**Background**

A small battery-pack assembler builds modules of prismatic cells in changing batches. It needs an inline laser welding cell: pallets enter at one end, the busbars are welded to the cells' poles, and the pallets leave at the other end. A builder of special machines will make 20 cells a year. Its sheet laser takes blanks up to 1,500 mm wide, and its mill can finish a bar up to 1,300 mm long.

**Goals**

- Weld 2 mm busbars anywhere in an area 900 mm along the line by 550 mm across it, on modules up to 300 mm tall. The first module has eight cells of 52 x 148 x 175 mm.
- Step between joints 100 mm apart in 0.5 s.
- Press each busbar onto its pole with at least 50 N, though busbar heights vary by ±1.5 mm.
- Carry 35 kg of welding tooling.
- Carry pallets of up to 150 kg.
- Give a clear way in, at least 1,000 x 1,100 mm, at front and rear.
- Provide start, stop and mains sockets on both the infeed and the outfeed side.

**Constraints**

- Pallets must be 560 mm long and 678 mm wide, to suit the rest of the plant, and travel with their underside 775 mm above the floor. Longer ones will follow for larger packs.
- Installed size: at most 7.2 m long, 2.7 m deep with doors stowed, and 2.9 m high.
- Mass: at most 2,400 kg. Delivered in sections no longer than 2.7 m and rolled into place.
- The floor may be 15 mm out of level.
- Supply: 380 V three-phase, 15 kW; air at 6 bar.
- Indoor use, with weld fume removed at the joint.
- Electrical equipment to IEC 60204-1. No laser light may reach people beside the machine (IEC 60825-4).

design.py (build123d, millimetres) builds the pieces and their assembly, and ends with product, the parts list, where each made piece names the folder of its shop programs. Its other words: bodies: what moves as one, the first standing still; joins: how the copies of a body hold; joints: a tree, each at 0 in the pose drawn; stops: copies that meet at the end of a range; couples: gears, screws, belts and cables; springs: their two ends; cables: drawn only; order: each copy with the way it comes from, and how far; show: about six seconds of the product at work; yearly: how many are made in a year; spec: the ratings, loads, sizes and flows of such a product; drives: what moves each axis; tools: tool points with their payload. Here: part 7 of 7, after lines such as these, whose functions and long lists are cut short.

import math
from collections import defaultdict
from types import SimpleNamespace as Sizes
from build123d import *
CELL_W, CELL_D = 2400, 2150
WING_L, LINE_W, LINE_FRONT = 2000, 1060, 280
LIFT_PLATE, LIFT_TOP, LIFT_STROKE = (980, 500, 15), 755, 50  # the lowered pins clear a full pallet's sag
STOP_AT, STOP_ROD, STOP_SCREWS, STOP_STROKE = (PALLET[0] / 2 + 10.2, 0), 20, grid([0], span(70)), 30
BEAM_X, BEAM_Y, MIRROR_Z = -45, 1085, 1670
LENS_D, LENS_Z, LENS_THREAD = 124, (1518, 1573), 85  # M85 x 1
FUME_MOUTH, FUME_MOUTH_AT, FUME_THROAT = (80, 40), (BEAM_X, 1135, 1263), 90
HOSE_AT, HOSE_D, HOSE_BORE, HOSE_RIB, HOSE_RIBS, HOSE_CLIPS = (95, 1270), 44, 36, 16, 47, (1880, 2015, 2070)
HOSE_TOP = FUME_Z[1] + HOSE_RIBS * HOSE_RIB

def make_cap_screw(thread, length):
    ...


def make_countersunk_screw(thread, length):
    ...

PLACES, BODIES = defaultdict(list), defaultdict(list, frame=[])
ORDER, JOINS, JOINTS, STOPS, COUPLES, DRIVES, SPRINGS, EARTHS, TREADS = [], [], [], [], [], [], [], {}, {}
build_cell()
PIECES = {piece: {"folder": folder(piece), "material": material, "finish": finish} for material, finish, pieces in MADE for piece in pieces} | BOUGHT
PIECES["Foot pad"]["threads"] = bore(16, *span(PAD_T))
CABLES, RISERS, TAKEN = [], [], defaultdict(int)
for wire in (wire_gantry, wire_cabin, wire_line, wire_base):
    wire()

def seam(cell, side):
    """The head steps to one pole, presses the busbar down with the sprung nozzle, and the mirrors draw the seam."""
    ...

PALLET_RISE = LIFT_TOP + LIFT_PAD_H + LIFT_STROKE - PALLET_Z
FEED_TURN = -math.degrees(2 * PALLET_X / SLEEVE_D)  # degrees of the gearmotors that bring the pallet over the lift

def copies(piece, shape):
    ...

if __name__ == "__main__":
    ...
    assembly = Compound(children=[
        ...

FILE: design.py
        *copies("Cap screw M6x40", make_cap_screw(6, 40)),  # Cap screw M6x40
        *copies("Cap screw M6x100", make_cap_screw(6, 100)),  # Cap screw M6x100
        *copies("Cap screw M8x16", make_cap_screw(8, 16)),  # Cap screw M8x16
        *copies("Cap screw M8x20", make_cap_screw(8, 20)),  # Cap screw M8x20
        *copies("Cap screw M8x25", make_cap_screw(8, 25)),  # Cap screw M8x25
        *copies("Cap screw M8x30", make_cap_screw(8, 30)),  # Cap screw M8x30
        *copies("Cap screw M8x45", make_cap_screw(8, 45)),  # Cap screw M8x45
        *copies("Cap screw M10x30", make_cap_screw(10, 30)),  # Cap screw M10x30
        *copies("Cap screw M12x30", make_cap_screw(12, 30)),  # Cap screw M12x30
        *copies("Countersunk screw M4x16", make_countersunk_screw(4, 16)),  # Countersunk screw M4x16
        *copies("Countersunk screw M6x25", make_countersunk_screw(6, 25)),  # Countersunk screw M6x25
        *copies("Countersunk screw M8x25", make_countersunk_screw(8, 25)),  # Countersunk screw M8x25
        *copies("Countersunk screw M8x45", make_countersunk_screw(8, 45)),  # Countersunk screw M8x45
        *copies("Countersunk screw M12x80", make_countersunk_screw(12, 80)),  # Countersunk screw M12x80
    ])

product = {
    "name": "Inline laser welding cell for battery modules",
    "yearly": 20,
    "pieces": PIECES,
    "bodies": dict(BODIES),
    "joins": JOINS,
    "joints": JOINTS,
    "stops": STOPS,
    "couples": COUPLES,
    "springs": SPRINGS,
    "drives": DRIVES,
    "tools": [{"on": "Head plate-1", "at": [BEAM_X, BEAM_Y, LENS_Z[0]], "payload_kg": 35}],
    # Supply rails
    # 380 V, three phases with neutral and earth, 40 A, in 10 mm2: lockable main switch, main breaker, fused terminal strip. From the strip:
    #   laser 16 A, computer, fume filter, both power supplies, the 30 mA breaker that feeds the wings' sockets, and at 25 A in 4 mm2 two contactors in series.
    # Behind the contactors, from the fused drive strip: four servo drives (220 V, 15 A peak) and three inverters (220 V, 3 A).
    # 24 V, 10 A, from the control supply: controller, safety relay, screens, ring light, two fans, valves, sensors, brake relay.
    # 2 x 15 V, 5 A, from the scanner supply: both mirror motors, in one cable with the signals of the computer's scanner card.
    # Servo drives 1 to 4 feed left Y, right Y, X and Z, each by an orange power cable and a black encoder cable.
    # The Z brake (24 V, 0.5 A) has its own cable from the brake relay, whose coil lies in series with a contact of the safety relay
    #   and the brake output of drive 4: a stop, an open door, a drive fault or a loss of power sets it.
    # Inverters 1 to 3 feed the infeed, cell and outfeed gearmotors. Each motor's cable has its earth core.
    # Controller inputs: three sensors on each unit, four pallet sensors, the cylinders' reed switches, height sensor and the buttons of console and wings;
    #   outputs: valves, stack light, sounder, laser. The computer has the camera, the monitor, both USB sockets and the laser's gate.
    # Three emergency stops, each with two break contacts, and two door switches go to the safety relay,
    #   which drops both contactors, the drives' torque, the brake relay, the valves and the laser's interlock.
    # Earth wires run from the strip's bar to studs on base, cabin, both wings, vent panels and rear covers; the socket doors are earthed from their sockets.
    # Air at 6 bar: regulator, valve bank, then lift, three stops, hold-down and air knife; the seventh valve passes nitrogen to the nozzle.
    # The tunnels are open and let laser light out: each must still get a light-tight shutter, which the laser's interlock proves shut before it fires
    "cables": CABLES,
    "order": ORDER,
    "show": [
        {"move": {"infeed": FEED_TURN, "conveyor": FEED_TURN, "outfeed": FEED_TURN, "cell stop": STOP_STROKE, "outfeed stop": STOP_STROKE, "X": -420, "Y": -600, "Z": 60}, "seconds": 5.5},
        {"move": {"lift": LIFT_STROKE - PALLET_RISE, "infeed stop": STOP_STROKE, "Z": 0}, "seconds": 0.4},
        *seam(0, -1), *seam(3, 1),
        {"move": {"lift": 0, "X": 0, "Y": 0, "Z": 0, "cell stop": 0}, "seconds": 0.6},
    ],
    "spec": {
        "grams": 1800000,
        "size": [CELL_W + 2 * WING_L, None, None],
        "volts": 380,
        "watts": 15000,
        "flows": [{"of": "air", "bar": 0.05, "in": [BEAM_X, FUME_MOUTH_AT[1] + 1, FUME_MOUTH_AT[2]], "out": [*HOSE_AT, HOSE_TOP - 4], "bore": 20}],
    },
}
